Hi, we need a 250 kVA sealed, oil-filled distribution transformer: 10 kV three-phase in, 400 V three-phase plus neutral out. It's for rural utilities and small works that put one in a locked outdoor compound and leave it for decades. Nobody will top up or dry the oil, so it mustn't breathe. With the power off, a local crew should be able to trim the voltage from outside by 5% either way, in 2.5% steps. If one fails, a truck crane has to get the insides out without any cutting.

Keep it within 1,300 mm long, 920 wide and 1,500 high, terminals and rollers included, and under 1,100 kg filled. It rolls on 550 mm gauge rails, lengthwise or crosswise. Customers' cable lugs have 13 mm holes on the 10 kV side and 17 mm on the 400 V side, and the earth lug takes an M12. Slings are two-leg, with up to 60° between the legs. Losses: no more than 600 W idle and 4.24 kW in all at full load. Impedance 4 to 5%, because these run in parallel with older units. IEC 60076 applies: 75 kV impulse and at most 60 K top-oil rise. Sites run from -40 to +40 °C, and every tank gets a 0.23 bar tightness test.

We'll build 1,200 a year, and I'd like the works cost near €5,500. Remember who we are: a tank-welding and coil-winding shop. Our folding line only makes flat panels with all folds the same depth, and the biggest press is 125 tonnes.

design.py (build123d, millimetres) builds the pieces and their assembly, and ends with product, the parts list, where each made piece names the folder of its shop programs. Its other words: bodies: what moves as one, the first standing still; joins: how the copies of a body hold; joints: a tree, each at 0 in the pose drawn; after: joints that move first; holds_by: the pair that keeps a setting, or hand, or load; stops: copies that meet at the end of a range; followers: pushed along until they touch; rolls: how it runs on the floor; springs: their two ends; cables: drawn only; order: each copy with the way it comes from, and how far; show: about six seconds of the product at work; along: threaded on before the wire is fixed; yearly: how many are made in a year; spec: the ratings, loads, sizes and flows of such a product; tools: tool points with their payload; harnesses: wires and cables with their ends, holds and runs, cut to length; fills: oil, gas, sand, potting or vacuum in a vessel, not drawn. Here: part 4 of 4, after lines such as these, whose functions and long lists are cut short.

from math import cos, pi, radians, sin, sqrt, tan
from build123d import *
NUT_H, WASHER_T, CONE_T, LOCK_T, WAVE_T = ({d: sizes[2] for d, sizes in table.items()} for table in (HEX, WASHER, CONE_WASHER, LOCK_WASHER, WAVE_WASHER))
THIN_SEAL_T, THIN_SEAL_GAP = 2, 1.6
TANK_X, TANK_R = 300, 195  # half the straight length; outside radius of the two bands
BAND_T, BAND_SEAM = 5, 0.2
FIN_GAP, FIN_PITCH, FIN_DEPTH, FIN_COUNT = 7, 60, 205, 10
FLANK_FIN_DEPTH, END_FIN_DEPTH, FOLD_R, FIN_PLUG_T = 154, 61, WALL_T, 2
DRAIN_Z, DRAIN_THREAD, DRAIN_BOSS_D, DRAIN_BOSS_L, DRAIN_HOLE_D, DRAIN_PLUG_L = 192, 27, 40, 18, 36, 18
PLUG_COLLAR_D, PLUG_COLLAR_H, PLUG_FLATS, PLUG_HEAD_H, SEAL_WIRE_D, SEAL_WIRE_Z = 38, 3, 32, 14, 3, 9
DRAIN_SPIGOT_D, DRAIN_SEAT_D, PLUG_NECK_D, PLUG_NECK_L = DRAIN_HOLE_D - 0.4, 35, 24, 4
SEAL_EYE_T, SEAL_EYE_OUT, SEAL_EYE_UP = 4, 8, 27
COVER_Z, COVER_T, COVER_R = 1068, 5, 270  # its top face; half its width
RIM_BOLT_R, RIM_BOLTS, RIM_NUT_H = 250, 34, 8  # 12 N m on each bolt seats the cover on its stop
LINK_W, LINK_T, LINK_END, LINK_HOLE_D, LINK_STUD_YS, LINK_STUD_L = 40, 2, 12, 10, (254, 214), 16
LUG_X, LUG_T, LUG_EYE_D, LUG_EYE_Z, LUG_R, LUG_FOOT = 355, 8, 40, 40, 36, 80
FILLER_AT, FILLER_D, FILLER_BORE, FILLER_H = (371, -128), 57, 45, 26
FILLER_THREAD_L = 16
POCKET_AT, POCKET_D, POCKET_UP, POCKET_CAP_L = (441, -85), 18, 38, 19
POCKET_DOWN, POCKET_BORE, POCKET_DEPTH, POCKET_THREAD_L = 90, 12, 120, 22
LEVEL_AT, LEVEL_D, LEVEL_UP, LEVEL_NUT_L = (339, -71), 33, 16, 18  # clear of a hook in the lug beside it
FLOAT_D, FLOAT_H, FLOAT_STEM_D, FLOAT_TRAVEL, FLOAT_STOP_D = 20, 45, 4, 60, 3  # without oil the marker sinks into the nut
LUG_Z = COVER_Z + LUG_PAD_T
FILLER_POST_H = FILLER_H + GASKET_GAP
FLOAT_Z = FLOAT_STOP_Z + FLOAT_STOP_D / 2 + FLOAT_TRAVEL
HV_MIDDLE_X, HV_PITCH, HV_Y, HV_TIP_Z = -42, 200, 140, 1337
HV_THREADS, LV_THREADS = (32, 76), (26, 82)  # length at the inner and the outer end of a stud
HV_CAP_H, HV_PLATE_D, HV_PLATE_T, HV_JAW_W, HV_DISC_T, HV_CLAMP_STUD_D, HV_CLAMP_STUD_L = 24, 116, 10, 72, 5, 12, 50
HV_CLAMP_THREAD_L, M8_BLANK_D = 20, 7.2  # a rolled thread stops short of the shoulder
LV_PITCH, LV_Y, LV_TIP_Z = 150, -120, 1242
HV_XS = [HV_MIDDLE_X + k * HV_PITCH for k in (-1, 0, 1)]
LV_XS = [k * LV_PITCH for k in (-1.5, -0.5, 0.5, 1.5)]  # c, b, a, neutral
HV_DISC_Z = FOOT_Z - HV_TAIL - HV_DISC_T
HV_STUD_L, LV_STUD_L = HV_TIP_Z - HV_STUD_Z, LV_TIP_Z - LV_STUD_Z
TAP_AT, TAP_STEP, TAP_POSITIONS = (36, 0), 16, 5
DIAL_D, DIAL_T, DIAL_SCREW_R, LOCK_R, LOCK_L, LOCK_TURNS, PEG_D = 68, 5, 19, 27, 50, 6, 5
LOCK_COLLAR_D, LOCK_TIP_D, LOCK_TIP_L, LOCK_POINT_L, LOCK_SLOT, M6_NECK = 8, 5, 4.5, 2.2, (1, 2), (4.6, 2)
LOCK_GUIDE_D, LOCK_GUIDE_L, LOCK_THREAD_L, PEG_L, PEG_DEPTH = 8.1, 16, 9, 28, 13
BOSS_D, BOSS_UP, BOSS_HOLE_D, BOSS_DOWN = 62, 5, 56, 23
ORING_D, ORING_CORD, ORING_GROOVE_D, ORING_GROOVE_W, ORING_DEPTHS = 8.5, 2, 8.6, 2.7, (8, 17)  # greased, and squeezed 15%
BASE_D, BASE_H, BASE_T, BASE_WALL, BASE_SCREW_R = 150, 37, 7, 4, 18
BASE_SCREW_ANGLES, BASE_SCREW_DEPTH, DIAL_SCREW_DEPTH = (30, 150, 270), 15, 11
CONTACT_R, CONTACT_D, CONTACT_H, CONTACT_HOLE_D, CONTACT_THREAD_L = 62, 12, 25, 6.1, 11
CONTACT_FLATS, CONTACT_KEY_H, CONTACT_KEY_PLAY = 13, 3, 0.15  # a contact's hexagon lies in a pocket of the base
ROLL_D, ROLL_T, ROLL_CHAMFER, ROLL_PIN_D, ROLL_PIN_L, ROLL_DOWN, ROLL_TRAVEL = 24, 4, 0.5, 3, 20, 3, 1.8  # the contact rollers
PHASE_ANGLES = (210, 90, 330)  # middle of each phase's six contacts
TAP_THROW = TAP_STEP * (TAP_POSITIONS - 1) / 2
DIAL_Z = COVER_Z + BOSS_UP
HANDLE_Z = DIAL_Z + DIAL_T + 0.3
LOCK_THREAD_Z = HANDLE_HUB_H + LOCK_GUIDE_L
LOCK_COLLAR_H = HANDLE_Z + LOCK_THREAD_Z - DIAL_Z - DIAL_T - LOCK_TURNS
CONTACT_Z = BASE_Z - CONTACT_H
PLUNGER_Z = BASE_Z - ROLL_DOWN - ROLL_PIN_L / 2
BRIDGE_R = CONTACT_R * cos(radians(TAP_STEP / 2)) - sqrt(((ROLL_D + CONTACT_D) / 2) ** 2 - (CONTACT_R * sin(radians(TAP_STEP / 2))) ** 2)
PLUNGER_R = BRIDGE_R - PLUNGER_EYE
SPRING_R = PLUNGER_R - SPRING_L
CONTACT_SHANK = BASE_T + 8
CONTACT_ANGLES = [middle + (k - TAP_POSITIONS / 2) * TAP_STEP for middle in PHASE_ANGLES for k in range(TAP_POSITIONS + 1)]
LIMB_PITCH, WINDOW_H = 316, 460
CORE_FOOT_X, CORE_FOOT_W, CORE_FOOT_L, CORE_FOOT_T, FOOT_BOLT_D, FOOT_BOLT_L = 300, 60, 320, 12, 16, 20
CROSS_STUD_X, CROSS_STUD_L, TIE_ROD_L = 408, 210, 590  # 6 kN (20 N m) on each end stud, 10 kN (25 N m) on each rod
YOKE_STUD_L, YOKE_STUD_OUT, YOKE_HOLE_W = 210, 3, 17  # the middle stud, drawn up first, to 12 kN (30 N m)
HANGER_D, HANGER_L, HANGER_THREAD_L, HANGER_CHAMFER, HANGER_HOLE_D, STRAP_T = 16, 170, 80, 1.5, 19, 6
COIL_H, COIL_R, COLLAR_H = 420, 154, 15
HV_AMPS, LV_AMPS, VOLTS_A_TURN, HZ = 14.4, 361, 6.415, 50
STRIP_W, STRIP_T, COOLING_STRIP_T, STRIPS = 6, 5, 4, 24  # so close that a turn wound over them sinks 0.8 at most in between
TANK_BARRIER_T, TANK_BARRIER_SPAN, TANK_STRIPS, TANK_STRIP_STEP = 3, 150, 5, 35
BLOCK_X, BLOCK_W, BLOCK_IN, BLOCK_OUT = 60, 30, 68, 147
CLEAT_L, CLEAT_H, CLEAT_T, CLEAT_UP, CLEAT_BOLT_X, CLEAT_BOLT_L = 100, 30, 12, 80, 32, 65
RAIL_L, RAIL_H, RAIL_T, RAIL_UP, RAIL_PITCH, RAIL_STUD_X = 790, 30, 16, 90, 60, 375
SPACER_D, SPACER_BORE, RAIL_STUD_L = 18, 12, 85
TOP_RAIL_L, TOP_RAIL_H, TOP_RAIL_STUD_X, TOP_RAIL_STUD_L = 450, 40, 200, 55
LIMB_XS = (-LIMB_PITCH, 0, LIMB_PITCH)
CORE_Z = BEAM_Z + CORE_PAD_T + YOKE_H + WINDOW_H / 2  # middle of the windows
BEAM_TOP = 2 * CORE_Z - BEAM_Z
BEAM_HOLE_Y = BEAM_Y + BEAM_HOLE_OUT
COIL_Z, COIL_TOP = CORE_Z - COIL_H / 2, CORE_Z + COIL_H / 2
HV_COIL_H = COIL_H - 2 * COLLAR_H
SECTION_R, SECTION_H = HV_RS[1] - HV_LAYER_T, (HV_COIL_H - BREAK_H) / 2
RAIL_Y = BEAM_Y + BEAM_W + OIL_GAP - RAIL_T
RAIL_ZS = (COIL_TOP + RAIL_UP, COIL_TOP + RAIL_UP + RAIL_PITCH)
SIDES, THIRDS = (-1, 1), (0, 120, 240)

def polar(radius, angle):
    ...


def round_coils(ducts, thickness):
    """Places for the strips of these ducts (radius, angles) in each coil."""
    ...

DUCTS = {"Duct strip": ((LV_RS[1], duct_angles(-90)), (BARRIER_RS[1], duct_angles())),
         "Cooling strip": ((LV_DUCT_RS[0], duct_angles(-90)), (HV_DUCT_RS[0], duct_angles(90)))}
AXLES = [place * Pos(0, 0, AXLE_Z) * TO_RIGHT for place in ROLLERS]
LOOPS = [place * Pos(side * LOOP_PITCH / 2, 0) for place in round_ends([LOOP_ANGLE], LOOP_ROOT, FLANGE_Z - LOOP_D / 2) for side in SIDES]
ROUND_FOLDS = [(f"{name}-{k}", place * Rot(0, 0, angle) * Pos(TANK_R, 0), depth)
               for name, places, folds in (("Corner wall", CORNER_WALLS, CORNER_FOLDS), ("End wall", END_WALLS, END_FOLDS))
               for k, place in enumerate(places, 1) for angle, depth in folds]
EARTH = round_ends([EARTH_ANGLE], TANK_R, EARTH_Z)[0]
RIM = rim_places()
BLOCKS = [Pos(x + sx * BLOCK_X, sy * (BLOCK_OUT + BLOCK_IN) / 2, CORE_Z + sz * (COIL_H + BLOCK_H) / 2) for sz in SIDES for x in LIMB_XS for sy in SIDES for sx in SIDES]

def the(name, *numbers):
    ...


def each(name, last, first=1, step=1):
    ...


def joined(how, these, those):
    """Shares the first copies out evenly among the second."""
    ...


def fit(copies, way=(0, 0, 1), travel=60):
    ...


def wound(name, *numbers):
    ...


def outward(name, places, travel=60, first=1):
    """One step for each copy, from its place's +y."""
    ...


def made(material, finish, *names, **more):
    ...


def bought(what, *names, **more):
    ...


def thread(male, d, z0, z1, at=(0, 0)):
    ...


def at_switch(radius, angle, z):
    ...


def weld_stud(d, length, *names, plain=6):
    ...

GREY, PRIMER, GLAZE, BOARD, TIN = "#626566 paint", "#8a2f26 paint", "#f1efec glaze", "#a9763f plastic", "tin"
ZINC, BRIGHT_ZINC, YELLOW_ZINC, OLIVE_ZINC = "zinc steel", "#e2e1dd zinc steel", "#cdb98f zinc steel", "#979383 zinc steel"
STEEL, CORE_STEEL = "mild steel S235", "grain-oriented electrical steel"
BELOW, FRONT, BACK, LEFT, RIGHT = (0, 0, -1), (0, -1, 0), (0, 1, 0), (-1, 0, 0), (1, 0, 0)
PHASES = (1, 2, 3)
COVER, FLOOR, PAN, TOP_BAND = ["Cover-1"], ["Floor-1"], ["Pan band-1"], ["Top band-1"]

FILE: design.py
WALLS = ["Side wall-2", "Corner wall-1", "End wall-1", "Corner wall-2", "Side wall-1", "Corner wall-3", "End wall-2", "Corner wall-4"]  # round the tank
PLUGGED = {name: [wall for wall, _, deep in ROUND_FOLDS if deep == depth]
           for name, depth in (("Corner fin plug", FIN_DEPTH), ("Flank fin plug", FLANK_FIN_DEPTH), ("End fin plug", END_FIN_DEPTH))}
LIMBS = ["Outer limb-1", "Middle limb-1", "Outer limb-2"]
YOKES = ["Yoke-1", "Top yoke-1"]
INNER, OUTER = 0, 1  # a coil's LV and its HV side
TANK_BARRIERS = {1: 1, 3: 2}  # of each outer coil
UNLOCKED = 360 * LOCK_TURNS
LEAD, SLEEVE = "6 mm2 brown paper", "brown sleeve"  # paper-covered stranded copper, drawn into crepe-paper tubes
START_R, TAP_R, FINISH_R = 123.5, 148, 150.3  # where the leads leave the HV winding
LEAD_PITCH, WIRE_R, BUNDLE_R, ROOT_UP, STAR_DOWN = 10, 3, 7.5, 35, 15
LEAD_Z = BEAM_TOP + TOP_RAIL_H + BUNDLE_R
TAP_RAIL_XS, LINE_RAIL_XS = ((-215, -125), (0, 25), (205, 115)), ((-325, -290), (-50, -85), (325, 245))  # on the lower and the upper rail
TOP_HOLDS = {1: (-125, -90), 3: (125, -60)}  # x and heading of the outer phases on the top rail
FANS = (((-93, 25, LEAD_Z), (0.2, -1, 0)), ((36, 150, LEAD_Z - 15), (0, -0.6, 1)), ((165, 25, LEAD_Z), (-0.2, -1, 0)))  # where a bundle parts, and its way there
ROOT_LENGTHS, LINE_LENGTHS, STAR_LENGTHS = (59, 55, 52, 52, 55, 59), ((112, 73, 100), (108, 73, 100), (112, 106, 118)), (81, 197, 121, 99)  # free lengths
TRUNK_LENGTHS = ((124, 122, 103, 88), (56, 67, 61), (132, 122, 103, 93))
FAN_LENGTHS = ((61, 70, 95, 46, 69, 92), (120, 100, 85, 85, 100, 120), (92, 69, 46, 95, 70, 61))
FAR_R, FAR_DOWN, FAR_LENGTH = 105, 14, 75  # an outer phase's three far leads go on together round the comb, an oil gap from the LV studs


def strips_of(name, k, duct):
    """The strips in the inner or the outer duct of coil k."""
    counts = [len(angles) for _, angles in DUCTS[name]]
    before = (k - 1) * sum(counts) + sum(counts[:duct])
    return each(name, before + counts[duct], before + 1)

def tank_strips(n):
    last = len(round_coils(DUCTS["Duct strip"], STRIP_T)) + n * TANK_STRIPS
    return each("Duct strip", last, last - TANK_STRIPS + 1)


def coil_steps(k):
    def slid(copies):
        """Strips aren't pushed in, but laid in as the winding grows"""
        return fit(copies, BELOW, COIL_H + 20)

    n = TANK_BARRIERS.get(k)
    return {"group": f"coil {k}", "steps": [
        # the foil is really wound onto the wrap, and each lead is welded to its free end, away from the paper
        {"put": the("LV coil", k)}, fit(the("Start lead", k), travel=COIL_H + 20), fit(the("Finish lead", k), FRONT, 90),
        slid(the("Limb wrap", k)), slid(strips_of("Cooling strip", k, INNER)),
        slid(strips_of("Duct strip", k, INNER)), slid(the("Main barrier", k)), slid(strips_of("Duct strip", k, OUTER)), wound("End collar", 2 * k - 1, 2 * k),
        wound("HV coil", k), slid(strips_of("Cooling strip", k, OUTER)),
        *[wound(name, k) for name in ("Outer collar", "Break collar", "HV tap section", "Lead collar", "Coil wrap")],
        *([slid(tank_strips(n)), fit(the("Tank barrier", n), (k - 2, 0, 0), 130)] if n else [])]}


def clamp_steps(k):
    """The front clamp k and the back clamp k + 1 are set against their yoke."""
    return [fit(f"@clamp {k}", travel=170) if k > 1 else fit(f"@clamp {k}", FRONT), fit(f"@clamp {k + 1}", BACK, 90), fit(the("Cross stud", k, k + 1), FRONT, 280),
            *[fit(the(name, (k + 1) // 2), BACK, 280) for name in ("Stud sleeve", "Yoke stud")]]


def cross_nut_steps(k):
    """The middle stud is drawn up first, from the back, then those at the ends."""
    yoke, stack = (k + 1) // 2, ("Yoke washer", "Yoke spring washer", "Yoke nut")
    return [*[{"put": the(name, yoke), "path": [[0, -out, 0], [80, 0, 0], [0, -90, 0]]} for name, out in zip(stack, (22, 19, 16))],
            fit(the("Stud insulator", yoke), BACK, 90), *[fit(the(name, yoke + 2), BACK, 90) for name in stack],
            *[fit(the(name, n, n + 2), way, 90) for n, way in ((2 * k - 1, FRONT), (2 * k, BACK)) for name in ("Cross washer", "Cross nut")]]


def hv_steps(k):
    return {"group": f"HV bushing {k}", "steps": [
        {"put": the("HV insulator", k)},
        fit(the("HV cushion", k), [*polar(1, 210), 0], 110),
        fit(the("HV clamp plate", k), [*polar(1, 210), 0], 110),
        fit(the("HV seal", k)),
        fit(f"@HV stem {k}", BELOW, 360),
        fit(the("HV stud disc", k), BELOW),
        fit(the("HV inner nut", 2 * k - 1), BELOW),
        *[fit(copy, travel=110) for copy in (f"HV cap washer-{k}", f"HV cap-{k}", f"HV washer-{k}", f"HV nut-{k}", *the("HV terminal nut", 2 * k - 1, 2 * k))]]}


def roller_steps(k):
    inner, outer = (RIGHT, LEFT) if k < 3 else (LEFT, RIGHT)
    return [fit(f"Wheel-{k}", BELOW, 110), fit(f"Axle-{k}", inner, 90), fit(f"Axle washer-{k}", outer, 30), fit(f"Split pin-{k}", travel=25)]


def coil_end(k, x, radius, way=1):
    """Where a lead leaves the top or the bottom of an HV winding, x from its middle. Its cold weld to the aluminium wire isn't drawn"""
    return {"on": f"{'HV tap section' if radius > SECTION_R else 'HV coil'}-{k}", "by": "lead",
            "at": [LIMB_XS[k - 1] + x, sqrt(radius**2 - x**2), CORE_Z + way * HV_COIL_H / 2], "out": [0, 0, way]}


def lug(copy, d, at, heading):
    """A crimped ring lug under that copy."""
    return {"on": copy, "by": f"ring M{d}", "at": at, "out": [*polar(1, heading), 0], "row": list(BELOW)}


def taped(xs, alongs, radius):
    """A lead is taped to both rails of the top clamp, which keep it off the steel."""
    return {name: {"by": "tape", "on": f"Lead rail-{n}", "at": [x, RAIL_Y + RAIL_T + radius, z], "along": along}
            for n, (name, x, z, along) in enumerate(zip(("lower", "upper"), xs, RAIL_ZS, alongs), 1)}


def inward(k):
    return [0, 0, 1] if k == 2 else [2 - k, 0, 0]


def laid(stations, lengths):
    """A run: its ends and holds, with the free lengths between them."""
    return [item for pair in zip(stations, lengths) for item in pair] + [stations[-1]]


def tap_leads(k):
    """Six leads gather over the coil, follow the lower rail, climb over the clamp and fan out under the switch.
    They come by turns from the two sides of the winding's break, so that any two neighbours close it."""
    head, along = FANS[k - 1]
    taps = range(1, TAP_POSITIONS + 2)
    contact = {n: len(taps) * (k - 1) + n for n in taps}
    holds = {"root": {"at": [LIMB_XS[k - 1], COIL_R, COIL_TOP + ROOT_UP], "along": [0, 0, 1]}, **taped(TAP_RAIL_XS[k - 1], (inward(k), [0, 0, 1]), BUNDLE_R)}
    if k in TOP_HOLDS:
        x, way = TOP_HOLDS[k]
        holds["top"] = {"by": "tape", "on": "Top rail-1", "at": [x, BEAM_HOLE_Y, LEAD_Z], "along": [*polar(1, way), 0]}
    holds["head"] = {"at": list(head), "along": list(along)}
    trunks, far = [laid(list(holds), TRUNK_LENGTHS[k - 1])], {1: taps[3:], 3: taps[:3]}.get(k, [])
    if far:
        angle = PHASE_ANGLES[k - 1] + (k - 2) * TAP_STEP / 2
        holds["far"] = {"at": at_switch(FAR_R, angle, CONTACT_Z - FAR_DOWN), "along": [*polar(1, angle + (2 - k) * 90), 0]}
        trunks.append(["head", FAR_LENGTH, "far"])
    return {"name": f"Tap leads {k}", "after": "Rail nut-4",
            "ends": {**{f"t{n}": coil_end(k, (3.5 - n) * LEAD_PITCH, TAP_R if n % 2 else FINISH_R) for n in taps},
                     **{f"c{n}": lug(f"Tap contact-{contact[n]}", 5, at_switch(CONTACT_R, CONTACT_ANGLES[contact[n] - 1], CONTACT_Z), CONTACT_ANGLES[contact[n] - 1]) for n in taps}},
            "holds": holds,
            "runs": [*[[f"t{n}", length, "root"] for n, length in zip(taps, ROOT_LENGTHS)],
                     *[{"via": trunk, "cover": SLEEVE} for trunk in trunks],
                     *[["far" if n in far else "head", length, f"c{n}"] for n, length in zip(taps, FAN_LENGTHS[k - 1])]],
            "wires": [[f"{'CBA'[k - 1]}{n}", f"t{n}.1", f"c{n}.1", LEAD, HV_AMPS] for n in taps]}


def line_lead(k):
    """Its lug lies between the two nuts under the bushing."""
    side = 1 if k == 3 else -1
    return {"name": f"Line lead {k}", "after": "Rail nut-4",
            "ends": {"coil": coil_end(k, side * 3.5 * LEAD_PITCH, FINISH_R),
                     "stud": lug(f"HV stud-{k}", 12, [HV_XS[k - 1], HV_Y, HV_DISC_Z - NUT_H[12]], 90 - 70 * side)},
            "holds": taped(LINE_RAIL_XS[k - 1], ([0, 0, 1], [-1, 0, 1] if k == 3 else [0, 0, 1]), WIRE_R),
            "runs": [{"via": laid(["coil", "lower", "upper", "stud"], LINE_LENGTHS[k - 1]), "cover": SLEEVE}],
            "wires": [["CBA"[k - 1], "coil.1", "stud.1", LEAD, HV_AMPS]]}


def star_leads():
    """Each start is laid through its collar's notch before the coil is wound. They follow the ends of the lower blocks, and meet in one crimped sleeve."""
    y, z = BLOCK_OUT + WIRE_R, COIL_Z - STAR_DOWN
    down, between, under, to_crimp = STAR_LENGTHS
    runs = (["coil1", down, "tape4", between, "tape7", under, "tape8", to_crimp, "crimp"], ["coil2", down, "tape8"], ["coil3", down, "tape11", to_crimp, "crimp"])
    return {"name": "Star point", "after": "Rail nut-4",
            "ends": {**{f"coil{k}": coil_end(k, 0, START_R, -1) for k in PHASES}, "crimp": {"by": "splice", "at": [LIMB_PITCH / 2, y, z], "along": [1, 0, 0]}},
            "holds": {f"tape{n}": {"by": "tape", "on": f"End block-{n}", "at": [BLOCKS[n - 1].position.X, y, z], "along": [1, 0, 0]} for n in (4, 7, 8, 11)},
            "runs": [{"via": run, "cover": SLEEVE} for run in runs],
            "wires": [["star", f"coil{k}.1", "crimp.1", LEAD, HV_AMPS] for k in PHASES]}


def seal_wire():
    """The tamper seal: a loop through the eye on the pan and the drain plug's head."""
    eye, y = [0, -TANK_R - SEAL_EYE_OUT, DRAIN_Z + SEAL_EYE_UP], -TANK_R - DRAIN_BOSS_L - SEAL_WIRE_Z
    stations = [(eye, (0, 0, 1)), *[([-side * PLUG_FLATS / 2, y, DRAIN_Z], LEFT) for side in SIDES], (eye, (1, 0, 1))]
    return {"d": 1, "finish": "stainless steel", "through": [["tank", at, list(way)] for at, way in stations]}


product = {
    "name": "Hermetic oil-filled distribution transformer, 250 kVA, 10/0.4 kV",
    "yearly": 1200,
    "pieces": {
        **made("structural steel S355", GREY, "Floor", "Pan band", "Top band", "Flange", "Cover", "Lug pad", "Lifting lug", "Lug rib", "Cross rib", "Hanger rib"),
        **made(STEEL, GREY, "Hanger", threads=[thread(True, HANGER_D, HANGER_L, HANGER_L - HANGER_THREAD_L)]),
        **made(STEEL, GREY, "Base channel", "Locator", "Pan stiffener", "Side wall", "Fin rod", "Stay pad", "Stay", "Loop",
               "Seal eye", "Plate holder", "Filler neck", "Gasket stop"),
        **made(STEEL, GREY, "Corner wall", "End wall", *PLUGGED),
        **made("stainless steel 304", GREY, "Cover insert"),
        **made(STEEL, "#7d5246 paint", "Earth tab"),
        **made("cold-heading steel C10C", GREY, "HV clamp stud", threads=[thread(True, 8, HV_CLAMP_STUD_L, HV_CLAMP_STUD_L - HV_CLAMP_THREAD_L)]),
        **made(STEEL, GREY, "Filler post", threads=[thread(False, 8, FILLER_POST_H, FILLER_POST_H - FILLER_THREAD_L)]),
        **made(STEEL, GREY, "Drain boss", threads=[thread(False, DRAIN_THREAD, DRAIN_BOSS_L - THIN_SEAL_GAP, -BAND_T)]),
        **made(STEEL, GREY, "Drain plug", threads=[thread(True, DRAIN_THREAD, -PLUG_NECK_L, -DRAIN_PLUG_L)]),
        **made(STEEL, GREY, "Thermometer pocket", threads=[thread(True, POCKET_D, POCKET_UP, POCKET_UP - POCKET_THREAD_L)]),
        **made(STEEL, GREY, "Gauge socket", threads=[thread(True, LEVEL_D, LEVEL_UP, 0)]),
        **made(STEEL, GREY, "Switch boss", threads=[*[thread(False, 5, BOSS_UP, BOSS_UP - DIAL_SCREW_DEPTH, (side * DIAL_SCREW_R, 0)) for side in SIDES],
                                                    *[thread(False, 6, -BOSS_DOWN, BASE_SCREW_DEPTH - BOSS_DOWN, polar(BASE_SCREW_R, angle)) for angle in BASE_SCREW_ANGLES]]),
        **made("aluminium 5052-H32", "#eeeeee paint", "Rating plate"),
        **made("aluminium 5052-H32", "aluminium", "Filler cap"),
        **made(STEEL, BRIGHT_ZINC, "Fork"),
        **made("structural steel S355", BRIGHT_ZINC, "HV clamp plate"),
        **made("steel C45", ZINC, "Axle"),
        **made("cast iron", "#8f8b84 paint", "Wheel"),
        **made(STEEL, YELLOW_ZINC, "Rim clamp"),
        **made(STEEL, OLIVE_ZINC, "Dial"),
        **made("rubber NBR", "black rubber", "Cover gasket", "Drain seal", "Filler gasket", "Gauge seal", "HV gasket", "HV cushion", "HV seal", "LV gasket", "LV cushion", "LV seal", "Foot pad"),
        **made("PA6", "#dfe4ec plastic", "Pocket cap", threads=[thread(False, POCKET_D, -POCKET_CAP_L, -1)]),
        **made("PSU", "clear", "Sight cap"),
        **made("PA6-GF30", "black plastic", "Gauge nut", threads=[thread(False, LEVEL_D, -LEVEL_NUT_L, -1)]),
        **made("foam", "black rubber", "Float"),
        **made("PA6", "white plastic", "Float stem"),
        **made("porcelain", GLAZE, "HV insulator", "HV cap", "LV insulator", "LV inner insulator", "LV cap"),
        **made("vulcanised fibre", "#8c3b2c plastic", "HV cap washer", "LV cap washer", "Stud insulator"),
        **made("brass C360", TIN, "HV stud", threads=[thread(True, 12, 0, HV_THREADS[0]), thread(True, 12, HV_STUD_L, HV_STUD_L - HV_THREADS[1])]),
        **made("copper ETP", TIN, "LV stud", threads=[thread(True, 16, 0, LV_THREADS[0]), thread(True, 16, LV_STUD_L, LV_STUD_L - LV_THREADS[1])]),
        **made("brass C360", TIN, "LV stud key"),
        **made("phenolic laminate", "#6b3b22 plastic", "Rail spacer", "Stud sleeve"),
        **made("aluminium 6061-T6", "aluminium", "Tap handle", threads=[thread(False, 6, LOCK_THREAD_Z, LOCK_THREAD_Z + LOCK_THREAD_L, (0, -LOCK_R))]),
        **made("stainless steel 303", "stainless steel", "Spindle"),
        **made("stainless steel 303", "stainless steel", "Lock screw", threads=[thread(True, 6, LOCK_L, LOCK_COLLAR_H + M6_NECK[1])]),
        **made("bakelite", "#3a2318 plastic", "Switch base", "Rotor"),
        **made("brass C360", "brass", "Tap contact", threads=[thread(True, 6, CONTACT_SHANK, CONTACT_KEY_H + M6_NECK[1]), thread(False, 5, -CONTACT_H, CONTACT_THREAD_L - CONTACT_H)]),
        **made("brass C260", "brass", "HV stud disc"),
        **made("brass C360", "brass", "Contact roller", "Plunger", "Gland bush"),
        **made("spring steel", "steel", "Contact spring"),
        **made(CORE_STEEL, "#565c63 steel", "Yoke", "Top yoke", "Outer limb", "Middle limb"),
        **made(STEEL, PRIMER, "Yoke clamp", "Clamp gusset", "Yoke strap", "Cleat tab"),
        **made(STEEL, PRIMER, "Core foot", threads=[thread(False, FOOT_BOLT_D, CORE_FOOT_T, 0, (0, side * BEAM_HOLE_Y)) for side in SIDES]),
        **made("pressboard", BOARD, "Clamp liner", "Core pad", "Duct strip", "Cooling strip", "Phase barrier", "Tank barrier", "Barrier strip", "Yoke shield", "Lead shield"),
        **made("insulation winding", BOARD, "Limb wrap", "Main barrier", "End collar", "Outer collar", "Lead collar", "Break collar", "Rod sleeve"),
        **made("insulation winding", "#c9964f plastic", "Coil wrap"),
        **made("aluminium winding", "#d9bd84 plastic", "LV coil"),
        **made("aluminium winding", "#b4602c plastic", "HV coil", "HV tap section"),
        **made("beech", "beech", "Limb wedge", "End block", "Lead rail", "Top rail", "Cleat"),
        **made("aluminium 1350", "aluminium", "Start lead", "Finish lead", "Neutral bar", "Short phase bar", "Long phase bar"),
        **made("laminated busbar copper", TIN, "Phase riser", "Neutral riser"),
        **made("copper ETP", TIN, "Earth strip", "Earth link"),
        **bought(f"ISO4017 M8x{CLEAT_BOLT_L}", "Cleat bolt", finish=ZINC),
        **bought("ISO4017 M8x25", "Filler bolt", finish=ZINC),
        **bought("ISO4017 M10x40", "Rim bolt", finish=ZINC),
        **bought(f"ISO4017 M{FOOT_BOLT_D}x{FOOT_BOLT_L}", "Foot bolt"),
        **bought("ISO4017 M12x25", "Strip bolt"),
        **bought("ISO4017 M12x30", "Fork bolt", "Lap bolt", finish=ZINC),
        **bought("ISO4017 M12x35", "Earth bolt", finish=ZINC),
        **bought("ISO4032 M6", "Contact nut", material="brass C360", finish="brass"),
        **bought("ISO4032 M8", "Rail nut", "Top rail nut", "Cleat nut", "Link nut", "HV clamp nut", finish=ZINC),
        **bought("square nut DIN 557 M10", "Rim nut", material="bolt steel 23MnB4", finish=ZINC, threads=[thread(False, 10, 0, RIM_NUT_H)]),
        **bought("ISO4032 M12", "Earth nut", "Fork nut", "Tie nut", "Yoke nut", "Strip nut", "Lap nut", finish=ZINC),
        **bought("ISO4032 M12", "HV nut", "HV inner nut", material="brass C360", finish="brass"),
        **bought("ISO4032 M16", "LV nut", "LV inner nut", material="brass C360", finish="brass"),
        **bought("ISO4032 M16", "Cross nut", "Hanger nut"),
        **bought("ISO4035 M12", "Tie lock nut", finish=ZINC),
        **bought("ISO4035 M12", "HV terminal nut", material="brass C360", finish="brass"),
        **bought("ISO4035 M16", "LV terminal nut", material="brass C360", finish="brass"),
        **bought("DIN137 M5", "Dial washer", "Lug washer", finish=ZINC),
        **bought("DIN137 M6", "Contact washer"),
        **bought("DIN137 M8", "Filler washer", finish=ZINC),
        **bought("ISO7089 M12", "Earth washer", "Fork washer", "Lap washer", "Tie washer", finish=ZINC),
        **bought("ISO7089 M16", "Axle washer", finish=ZINC),
        **bought("large washer ISO 7093 size 12", "Yoke washer", material=STEEL, finish=ZINC),
        **bought("small washer ISO 7092 size 12", "HV washer", material="brass C260", finish="brass"),
        **bought("small washer ISO 7092 size 16", "LV washer", material="brass C260", finish="brass"),
        **bought("conical washer DIN 6796 size 8", "Rail washer", "Top rail washer", "Cleat washer", "Link washer", material="spring steel", finish=ZINC),
        **bought("conical washer DIN 6796 size 12", "Lap spring washer", "Yoke spring washer", "Strip washer", material="spring steel", finish=ZINC),
        **bought("conical washer DIN 6796 size 16", "LV spring washer", material="spring steel", finish=ZINC),
        **bought("spring lock washer DIN 7980 size 6", "Base washer", material="spring steel", finish=ZINC),
        **bought("spring lock washer DIN 127 size 8", "HV clamp washer", material="spring steel", finish=ZINC),
        **bought("spring lock washer DIN 127 size 12", "Fork lock washer", "Earth lock washer", material="spring steel", finish=ZINC),
        **bought("spring lock washer DIN 127 size 16", "Cross washer", "Hanger washer", "Foot washer", material="spring steel", finish=ZINC),
        **bought(f"ROD M16x{CROSS_STUD_L}", "Cross stud"),
        **bought(f"ROD M12x{YOKE_STUD_L}", "Yoke stud"),
        **bought(f"ROD M12x{TIE_ROD_L}", "Tie rod"),
        **bought("ISO4017 M5x10", "Lug screw", finish=ZINC),
        **bought("ISO4017 M5x12", "Dial screw", finish=ZINC),
        **bought("ISO4762 M6x16", "Base screw"),
        **bought("spring pin ISO 8752 3x32", "Float stop", material="spring steel", finish="blackened steel"),
        **bought("light spring pin ISO 13337 4x20", "Cross pin", material="stainless spring steel 301", finish="stainless steel"),  # its thin wall spares the rotor
        **bought("spring pin ISO 8752 4x32", "HV stud key", material="stainless spring steel 301", finish="stainless steel"),
        **bought(f"ISO2338 {PEG_D}x{PEG_L}", "Stop peg", material="stainless steel 303", finish="stainless steel"),
        **bought(f"ISO2338 {ROLL_PIN_D}x{ROLL_PIN_L}", "Roller pin"),
        **bought("RIVET 3x3", "Plate rivet", finish="aluminium"),
        **bought(f"ORING {ORING_D}x{ORING_CORD}", "Spindle O-ring", material="rubber NBR"),
        **bought("split pin ISO 1234 4x28", "Split pin", material=STEEL, finish=ZINC, set=True),
        **weld_stud(8, LINK_STUD_L, "Link stud", plain=1),
        **weld_stud(8, TOP_RAIL_STUD_L, "Top rail stud"),
        **weld_stud(8, RAIL_STUD_L, "Rail stud"),
    },
    "bodies": {
        "tank": ["Floor-1"],
        "handle": ["Tap handle-1", "Spindle-1", "Stop peg-1", "Rotor-1", *each("Cross pin", 2), *each("Spindle O-ring", 2), *each("Contact spring", 3)],
        "lock screw": ["Lock screw-1"],
        **{f"bridge {k}": [f"Plunger-{k}"] for k in PHASES},
        **{f"rollers {k}": [*the("Contact roller", 2 * k - 1, 2 * k), f"Roller pin-{k}"] for k in PHASES},
        "float": ["Float-1", "Float stem-1"],
        **{f"wheel {k}": [f"Wheel-{k}"] for k in range(1, 5)},
    },
    "joins": [
        # MIG fillets on tank and cover, TIG on the thin walls and the aluminium bars, drawn-arc welds on the studs
        *joined("weld", PAN + each("Base channel", 2) + each("Locator", 4), FLOOR),
        *joined("weld", WALLS + each("Pan stiffener", 2) + each("Stay pad", 4) + ["Drain boss-1", "Seal eye-1", "Earth tab-1"], PAN),
        *joined("weld", WALLS + each("Stay pad", 8, 5) + each("Loop", 8) + ["Flange-1"], TOP_BAND),
        *joined("weld", WALLS, WALLS[1:] + WALLS[:1]),
        *[join for name, walls in PLUGGED.items() for join in joined("weld", each(name, 2 * len(walls)), 2 * walls)],
        *joined("weld", each("Fin rod", 4), each("Side wall", 2)),
        *joined("weld", the("Corner wall", 2, 3, 2, 3, 1, 4, 1, 4), each("Fin rod", 4)),
        *joined("weld", each("Stay", 4) * 2, each("Stay pad", 8)),
        ["Plate holder-1", "Fin rod-2", "weld"],
        *joined("weld", each("Gasket stop", 2) + ["Link stud-2"], ["Flange-1"]),
        *joined("weld", each("Cover insert", 3) + each("Lug pad", 2) + each("Lug rib", 2) + each("Cross rib", 2) + each("Hanger rib", 2) + each("Hanger", 4) + each("Filler post", 3)
                + each("HV clamp stud", 9) + ["Filler neck-1", "Thermometer pocket-1", "Gauge socket-1", "Switch boss-1", "Seal eye-2", "Link stud-1"], COVER),
        *joined("weld", each("Lifting lug", 2), each("Lug pad", 2)),
        *joined("weld", each("Lug rib", 2) * 2, each("Hanger rib", 2) + each("Cross rib", 2)),
        *joined("weld", the("Hanger", 2, 3, 1, 4), each("Hanger rib", 2)),
        *joined("weld", each("Clamp gusset", 16), each("Yoke clamp", 4)),
        *joined("weld", each("Cleat tab", 3), ["Yoke clamp-3"]),
        *joined("weld", each("Rail stud", 4) + each("Top rail stud", 2), ["Yoke clamp-4"]),
        ["Gland bush-1", "Switch boss-1", "solder"],
        *joined("solder", each("LV stud key", 4), each("LV stud", 4)),
        *joined("weld", each("Start lead", 3), each("LV coil", 3)),
        *joined("weld", each("Finish lead", 3), each("LV coil", 3)),
        *joined("weld", each("Start lead", 3), ["Neutral bar-1"]),
        *joined("weld", each("Finish lead", 3), each("Short phase bar", 2) + ["Long phase bar-1"]),
        # the epoxy-dotted paper bonds each coil into one block
        *joined("glue", each("Limb wrap", 3), each("LV coil", 3)),
        *[join for k in PHASES for duct, winding in ((INNER, "LV coil"), (OUTER, "HV coil"))
          for name, base in (("Cooling strip", winding), ("Duct strip", winding), ("Duct strip", "Main barrier"))
          for join in joined("glue", strips_of(name, k, duct), the(base, k))],
        *joined("glue", each("Coil wrap", 3), each("HV coil", 3)),
        *joined("glue", each("End collar", 6), each("HV coil", 3)),
        *[join for name in ("Outer collar", "Lead collar", "Break collar", "HV tap section") for join in joined("glue", each(name, 3), each("HV coil", 3))],
        # blocks, wedges, liners and pads are held by the pressure of the clamps; their dab of glue only places them
        *joined("glue", each("End block", 24), the("End collar", 1, 3, 5, 2, 4, 6)),
        *joined("glue", each("Limb wedge", 3), LIMBS),
        *joined("glue", each("Clamp liner", 4), each("Yoke clamp", 4)),
        *joined("glue", each("Core pad", 2), each("Core foot", 2)),
        # oil-proof glue
        *joined("glue", each("Lead shield", 3), LIMBS),
        *joined("glue", each("Foot pad", 4), each("Core foot", 2)),
        *joined("glue", each("Barrier strip", 4), each("Phase barrier", 2)),
        *joined("glue", each("Barrier strip", 4), the("Coil wrap", 1, 2, 2, 3)),
        *[join for k, n in TANK_BARRIERS.items() for base in (the("Coil wrap", k), the("Tank barrier", n)) for join in joined("glue", tank_strips(n), base)],
        *joined("glue", each("Yoke shield", 4), YOKES),
        *joined("glue", each("HV cushion", 3), each("HV clamp plate", 3)),
        ["Filler gasket-1", "Filler cap-1", "glue"],
        ["Float stem-1", "Float-1", "glue"],
        ["Float stop-1", "Gauge socket-1", "press"],
        ["Stop peg-1", "Tap handle-1", "press"],
        *joined("press", each("Contact roller", 6), each("Roller pin", 3)),
        *joined("press", each("HV stud key", 3), each("HV stud", 3)),
        *joined("press", each("Cross pin", 2), ["Spindle-1"]),
        *joined("press", each("Cross pin", 2), ["Rotor-1", "Tap handle-1"]),
    ],
    "joints": [
        {"name": "tap", "type": "hinge", "on": "tank", "moves": "handle", "at": [*TAP_AT, HANDLE_Z], "axis": [0, 0, 1], "range": [-TAP_THROW, TAP_THROW],
         "after": {"lock": UNLOCKED}, "holds_by": ["Lock screw-1", "Dial-1"]},
        {"name": "lock", "type": "screw", "pitch": 1, "on": "handle", "moves": "lock screw", "at": at_switch(LOCK_R, -90, DIAL_Z), "axis": [0, 0, 1], "range": [0, UNLOCKED]},
        *[{"name": f"plunger {k}", "type": "slide", "on": "handle", "moves": f"bridge {k}", "at": at_switch(BRIDGE_R, angle, PLUNGER_Z), "axis": [*polar(1, angle), 0], "range": [-ROLL_TRAVEL, 0]}
          for k, angle in zip(PHASES, PHASE_ANGLES)],
        *[{"name": f"rollers {k}", "type": "hinge", "on": f"bridge {k}", "moves": f"rollers {k}", "at": at_switch(BRIDGE_R, angle, PLUNGER_Z), "axis": [0, 0, 1]}
          for k, angle in zip(PHASES, PHASE_ANGLES)],
        # buoyancy keeps the float at its upper stop
        {"name": "oil level", "type": "slide", "on": "tank", "moves": "float", "at": [*LEVEL_AT, FLOAT_Z], "axis": [0, 0, 1], "range": [-FLOAT_TRAVEL, 0], "holds_by": "load"},
        *[{"name": f"wheel {k}", "type": "hinge", "on": "tank", "moves": f"wheel {k}", "at": list(place.position), "axis": [1, 0, 0]} for k, place in enumerate(AXLES, 1)],
    ],
    "stops": [
        *[{"joint": "tap", "at": side * TAP_THROW, "between": ["Stop peg-1", "Dial-1"]} for side in SIDES],
        {"joint": "lock", "at": 0, "between": ["Lock screw-1", "Dial-1"]},
        {"joint": "lock", "at": UNLOCKED, "between": ["Lock screw-1", "Tap handle-1"]},
        {"joint": "oil level", "at": 0, "between": ["Float stem-1", "Sight cap-1"]},
        {"joint": "oil level", "at": -FLOAT_TRAVEL, "between": ["Float-1", "Float stop-1"]},
    ],
    "followers": [{"joint": f"plunger {k}", "between": [f"Contact roller-{2 * k}", *each("Tap contact", 6 * k, 6 * k - 5)], "toward": 1} for k in PHASES],
    "springs": [{"copy": f"Contact spring-{k}", "from": ["handle", at_switch(SPRING_R, angle, PLUNGER_Z)], "to": [f"bridge {k}", at_switch(PLUNGER_R, angle, PLUNGER_Z)]}
                for k, angle in zip(PHASES, PHASE_ANGLES)],
    # for lengthwise travel the forks are bolted on again a quarter turn round; in service the wheels are chocked
    "rolls": {"along": [0, 1, 0], "wheels": [[f"wheel {k}", f"Wheel-{k}"] for k in range(1, 5)]},
    # Supply: 10 kV, three phases, 14.4 A, at the HV studs. Each line lead runs to the top of its tap section, three tap leads run from each
    # side of the break to the switch, and the coils' starts meet in the star point. Output: 400 V, 361 A, by bars and risers to the LV studs.
    # Fuses and isolators are the substation's. Earth: core, strip, clamps, hangers, cover, link, tank and the M12 bolt on the pan.
    "harnesses": [*[tap_leads(k) for k in PHASES], *[line_lead(k) for k in PHASES], star_leads()],
    "cables": [seal_wire()],
    # The tank is completely full and has no relief valve. It is sealed with the oil at 30 C, drawn off until the fins are flat (-0.035 bar
    # at the cover), so that they work both ways: they swell under load, and draw in when the unit stands dead in the cold.
    "fills": [{"in": "Floor-1", "of": "mineral oil", "litres": 234}],
    "order": [
        # the eight upright seams are butt-welded against a copper bar while the ring is open at both ends; it then laps over both bands
        {"group": "walls", "steps": [
            {"put": each("Side wall", 2)}, fit(the("Corner wall", 1, 2), LEFT, 230), fit(the("Corner wall", 3, 4), RIGHT, 230),
            fit("End wall-1", LEFT, 120), fit("End wall-2", RIGHT, 120),
            *[step for name, walls in PLUGGED.items() for step in (fit(each(name, len(walls)), BELOW, 20), fit(each(name, 2 * len(walls), len(walls) + 1), travel=20))]]},
        {"group": "top band", "steps": [{"put": TOP_BAND}, fit(the("Stay pad", 5, 6), FRONT), fit(the("Stay pad", 7, 8), BACK)]},
        {"group": "tank", "steps": [
            {"put": FLOOR},
            fit(each("Base channel", 2), BELOW), fit(each("Locator", 4)), fit(PAN), fit(each("Pan stiffener", 2)),
            fit(["Drain boss-1", "Seal eye-1"], FRONT), *outward("Earth tab", [EARTH]),
            fit(the("Stay pad", 1, 2), FRONT), fit(the("Stay pad", 3, 4), BACK), fit("@walls"), fit("@top band"),
            fit(the("Stay", 1, 2), FRONT, 230), fit(the("Stay", 3, 4), BACK, 230),
            fit("Flange-1"), fit(each("Gasket stop", 2)), fit("Link stud-2", BELOW, 30), *outward("Loop", LOOPS, 120),
            fit(the("Fin rod", 1, 2), FRONT, 120), fit(the("Fin rod", 3, 4), BACK, 120), fit("Plate holder-1", FRONT)]},
        *[coil_steps(k) for k in PHASES],
        *[{"group": f"barrier {k}", "steps": [{"put": the("Phase barrier", k)}, fit(f"Barrier strip-{2 * k - 1}", LEFT), fit(f"Barrier strip-{2 * k}", RIGHT)]} for k in (1, 2)],
        *[{"group": f"clamp {k}", "steps": [{"put": the("Yoke clamp", k)}, fit(each("Clamp gusset", 4 * k, 4 * k - 3), outside), *more, fit(the("Clamp liner", k), inside)]}
          for k, outside, inside, more in ((1, FRONT, BACK, []), (2, BACK, FRONT, []), (3, FRONT, BACK, [fit(each("Cleat tab", 3), FRONT)]),
                                           (4, BACK, FRONT, [fit(each("Rail stud", 4), BACK), fit(each("Top rail stud", 2))]))],
        *[{"group": f"LV stem {k}", "steps": [{"put": the("LV stud", k)}, fit(the("LV stud key", k), BELOW)]} for k in range(1, 5)],
        *[{"group": f"HV stem {k}", "steps": [{"put": the("HV stud", k)}, fit(the("HV stud key", k), BACK)]} for k in PHASES],
        *[hv_steps(k) for k in PHASES],
        {"group": "rotor", "steps": [
            {"put": ["Rotor-1"]}, fit("Spindle-1"), fit("Cross pin-1", LEFT), fit("Spindle O-ring-2"), fit("Spindle O-ring-1"),
            *[fit(f"{name}-{k}", [*polar(1, angle), 0]) for k, angle in zip(PHASES, PHASE_ANGLES) for name in ("Contact spring", "Plunger")],
            fit(each("Roller pin", 3)), fit(each("Contact roller", 6, 1, 2), BELOW), fit(each("Contact roller", 6, 2, 2))]},
        {"group": "handle", "steps": [{"put": ["Tap handle-1"]}, fit("Stop peg-1", BELOW), fit("Lock screw-1", BELOW)]},
        {"group": "contacts", "steps": [{"put": ["Switch base-1"]}, fit(each("Tap contact", 18), BELOW), fit(each("Contact washer", 18)), fit(each("Contact nut", 18))]},
        {"group": "cover", "steps": [
            {"put": COVER}, fit(each("Cover insert", 3)),
            fit(each("Hanger", 4) + ["Link stud-1"], BELOW), fit(each("Hanger rib", 2), BELOW, 190), fit(each("Lug rib", 2), BELOW), fit(each("Cross rib", 2), BELOW),
            fit(each("Lug pad", 2)), fit(each("Lifting lug", 2)), fit("Filler neck-1"), fit("Switch boss-1"), fit("Seal eye-2"),
            fit("Gauge socket-1", travel=170), fit("Thermometer pocket-1", travel=180), fit(each("Filler post", 3) + each("HV clamp stud", 9), travel=90),
            fit("Gland bush-1"),
            fit("@contacts", BELOW, 140), fit(each("Base washer", 3), BELOW, 140), fit(each("Base screw", 3), BELOW, 140),
            fit("Dial-1"), fit(each("Dial washer", 2)), fit(each("Dial screw", 2)),
            fit("@rotor", BELOW, 200), fit("@handle", travel=80), fit("Cross pin-2", LEFT),
            fit(each("HV gasket", 3)), *[fit(f"@HV bushing {k}", travel=380) for k in PHASES], fit(each("HV clamp washer", 9), travel=20), fit(each("HV clamp nut", 9), travel=20),
            fit(each("LV gasket", 4)), fit(each("LV insulator", 4)), fit(each("LV cushion", 4), BELOW), fit(each("LV inner insulator", 4), BELOW),
            fit(each("LV seal", 4)), *[fit(f"@LV stem {k}", BELOW, 330) for k in range(1, 5)],
            *[fit(copies, travel=120) for copies in (each("LV cap washer", 4), each("LV cap", 4), each("LV washer", 4), each("LV nut", 4),
                                                     each("LV terminal nut", 8, 1, 2), each("LV terminal nut", 8, 2, 2))],
            fit(each("Phase riser", 3) + ["Neutral riser-1"], BELOW), *[{"put": each(name, 4), "path": [[0, 0, -28], [45, 0, 0], [0, 0, -60]]} for name in ("LV spring washer", "LV inner nut")],
            fit(each("Hanger nut", 4), BELOW, 80),
            fit("Float stop-1", RIGHT), fit("Float-1", travel=130), fit("Float stem-1"), fit("Gauge seal-1", travel=90), fit("Sight cap-1", travel=90), fit("Gauge nut-1", travel=100)]},
        {"group": "active part", "steps": [
            {"put": ["Yoke-1"]},
            fit(LIMBS, travel=170),  # the sheets are stacked lying down, and those of the top yoke laced in one by one
            *clamp_steps(1), *cross_nut_steps(1),
            fit(each("Core pad", 2), BELOW), fit(each("Core foot", 2), BELOW), fit(each("Foot pad", 4), BELOW), fit(each("Foot washer", 4), travel=30), fit(each("Foot bolt", 4), travel=30),
            fit(each("End block", 12), travel=660), fit(each("Yoke shield", 2), travel=660), fit(each("Lead shield", 3), FRONT),
            *[fit(f"@coil {k}", travel=620) for k in PHASES],
            fit(each("Limb wedge", 3), travel=620), *[fit(f"@barrier {k}", travel=640) for k in (1, 2)],
            fit(each("End block", 24, 13), travel=200), fit(each("Yoke shield", 4, 3), travel=200), fit("Top yoke-1", travel=180),
            *clamp_steps(3), fit("Earth strip-1", travel=110),
            fit(each("Rod sleeve", 2), FRONT, 90), fit(each("Rod sleeve", 4, 3), BACK, 90), fit(each("Tie rod", 4), travel=690),
            *[{"put": the(name, k, k + 1), "path": [[0, 0, up], [0, out, 0]]} for k, up, out in ((1, -30, -90), (3, -30, 90), (5, 30, -90), (7, 30, 90))
              for name in ("Tie washer", "Tie nut", "Tie lock nut")],
            *cross_nut_steps(3),  # only once the rods have pressed the coils; after drying these nuts are eased, and the rods drawn up again
            fit("Strip washer-1"), fit("Strip bolt-1"), fit("Strip nut-1", BELOW, 30),
            fit("Neutral bar-1", travel=130), fit(each("Short phase bar", 2) + ["Long phase bar-1"], FRONT),
            fit(each("Cleat", 9), LEFT, 110), fit(each("Cleat washer", 6), FRONT), fit(each("Cleat bolt", 6), FRONT, 80),
            *[{"put": each("Cleat nut", 6, k, 2), "path": [[0, 15, 0], [30 * side, 0, 0], [0, -110, 0]]} for k, side in enumerate(SIDES, 1)],
            fit(each("Yoke strap", 2)), fit("Top rail-1"), fit(each("Top rail washer", 2)), fit(each("Top rail nut", 2)),
            fit(each("Hanger washer", 4)), fit("@cover", travel=150),
            *[{"put": the(name, *pair), "path": [[0, 0, -36], [out, 0, 0]]} for pair, out in (((5, 8), 300), ((6, 7), -300)) for name in ("Hanger washer", "Hanger nut")],
            fit(each("Lap spring washer", 4), FRONT), fit(each("Lap bolt", 4), FRONT), fit(each("Lap washer", 4), BACK, 19), fit(each("Lap nut", 4), BACK, 17),
            fit(each("Rail spacer", 4), BACK, 100), fit(each("Lead rail", 2), BACK), fit(each("Rail washer", 4), BACK), fit(each("Rail nut", 4), BACK),
            fit(each("Lug washer", 18), BELOW, 15), fit(each("Lug screw", 18), BELOW, 15), fit(each("HV inner nut", 6, 2, 2), BELOW, 20)]},
        # the active part is dried before it is tanked; the oil goes in under vacuum, so that it also fills the bores of the bushings
        {"put": ["@tank"]},
        fit("Drain seal-1", FRONT), fit("Drain plug-1", FRONT),
        fit("Cover gasket-1"), fit("@active part", travel=950),
        fit(each("Rim bolt", RIM_BOLTS)), *outward("Rim clamp", RIM),

        *[{"put": the("Rim nut", k), "path": [[0, 0, -16], list(place.y_axis.direction * 70)]} for k, place in enumerate(RIM, 1)],
        *[fit(copies, BELOW, 30) for copies in ("Earth link-1", each("Link washer", 2), each("Link nut", 2))],
        fit("Filler gasket-1"), fit("Filler cap-1"), fit(each("Filler washer", 3)), fit(each("Filler bolt", 3)), fit("Pocket cap-1"),
        fit("Earth bolt-1", EARTH.x_axis.direction, 40),
        *[fit(copy, -EARTH.x_axis.direction, 40) for copy in ("Earth washer-1", "Earth washer-2", "Earth lock washer-1", "Earth nut-1")],
        fit("Rating plate-1", FRONT), fit(each("Plate rivet", 4), FRONT),
        fit(each("Fork", 4), BELOW), fit(each("Fork washer", 4)), fit(each("Fork lock washer", 4)), fit(each("Fork bolt", 4)), fit(each("Fork nut", 4), BELOW, 110),
        *[step for k in range(1, 5) for step in roller_steps(k)],
    ],
    "show": [
        {"move": {"roll": -250}, "seconds": 1.2},
        {"move": {"lock": UNLOCKED}, "seconds": 0.8},
        {"move": {"tap": TAP_THROW}, "seconds": 0.9},
        {"move": {"tap": -TAP_THROW}, "seconds": 1.4},
        {"move": {"tap": 0}, "seconds": 0.8},
        {"move": {"lock": 0}, "seconds": 0.6},
        {"move": {"oil level": -FLOAT_TRAVEL}, "seconds": 0.5},
        {"move": {"oil level": 0}, "seconds": 0.5},
        {"move": {"roll": 0}, "seconds": 1},
    ],
    "spec": {
        "size": [1140, 820, 1337],
        "grams": 950000,
        "volts": 10000, "amps": LV_AMPS, "hz": HZ, "ka": 8, "bil_kv": 75, "watts_lost": 4240, "cooling": "ONAN", "ip": 0,  # volts of the HV, amps of the LV side
        # the LV bushings have the hole of the 630 A class, but the M16 stem of 400 A
        "mates": [["HV stud-2", "stud M12"], ["LV stud-2", "stud M16"], ["Earth bolt-1", "stud M12"], ["Cover-1", "tank hole 1/630", [LV_XS[1], LV_Y, COVER_Z], [0, 0, 1]]],
        "flows": [{"of": "oil", "bar": 0.23, "in": [*FILLER_AT, COVER_Z + FILLER_H / 2], "out": [0, BAND_T - TANK_R, DRAIN_Z], "bore": 20}],
        "swap": {"pull": [0, 0, 1], "grip": "Lifting lug-1", "live": False, "tools": True},
        "loads": [{"in": "Cover-1", "bar": 0.23},
                  *[{"on": f"Lifting lug-{k}", "newtons": 5500, "way": [-side * 0.5, 0, 0.87], "at": [side * LUG_X, 0, LUG_Z + LUG_EYE_Z + LUG_EYE_D / 2]} for k, side in enumerate(SIDES, 1)]],
    },
}
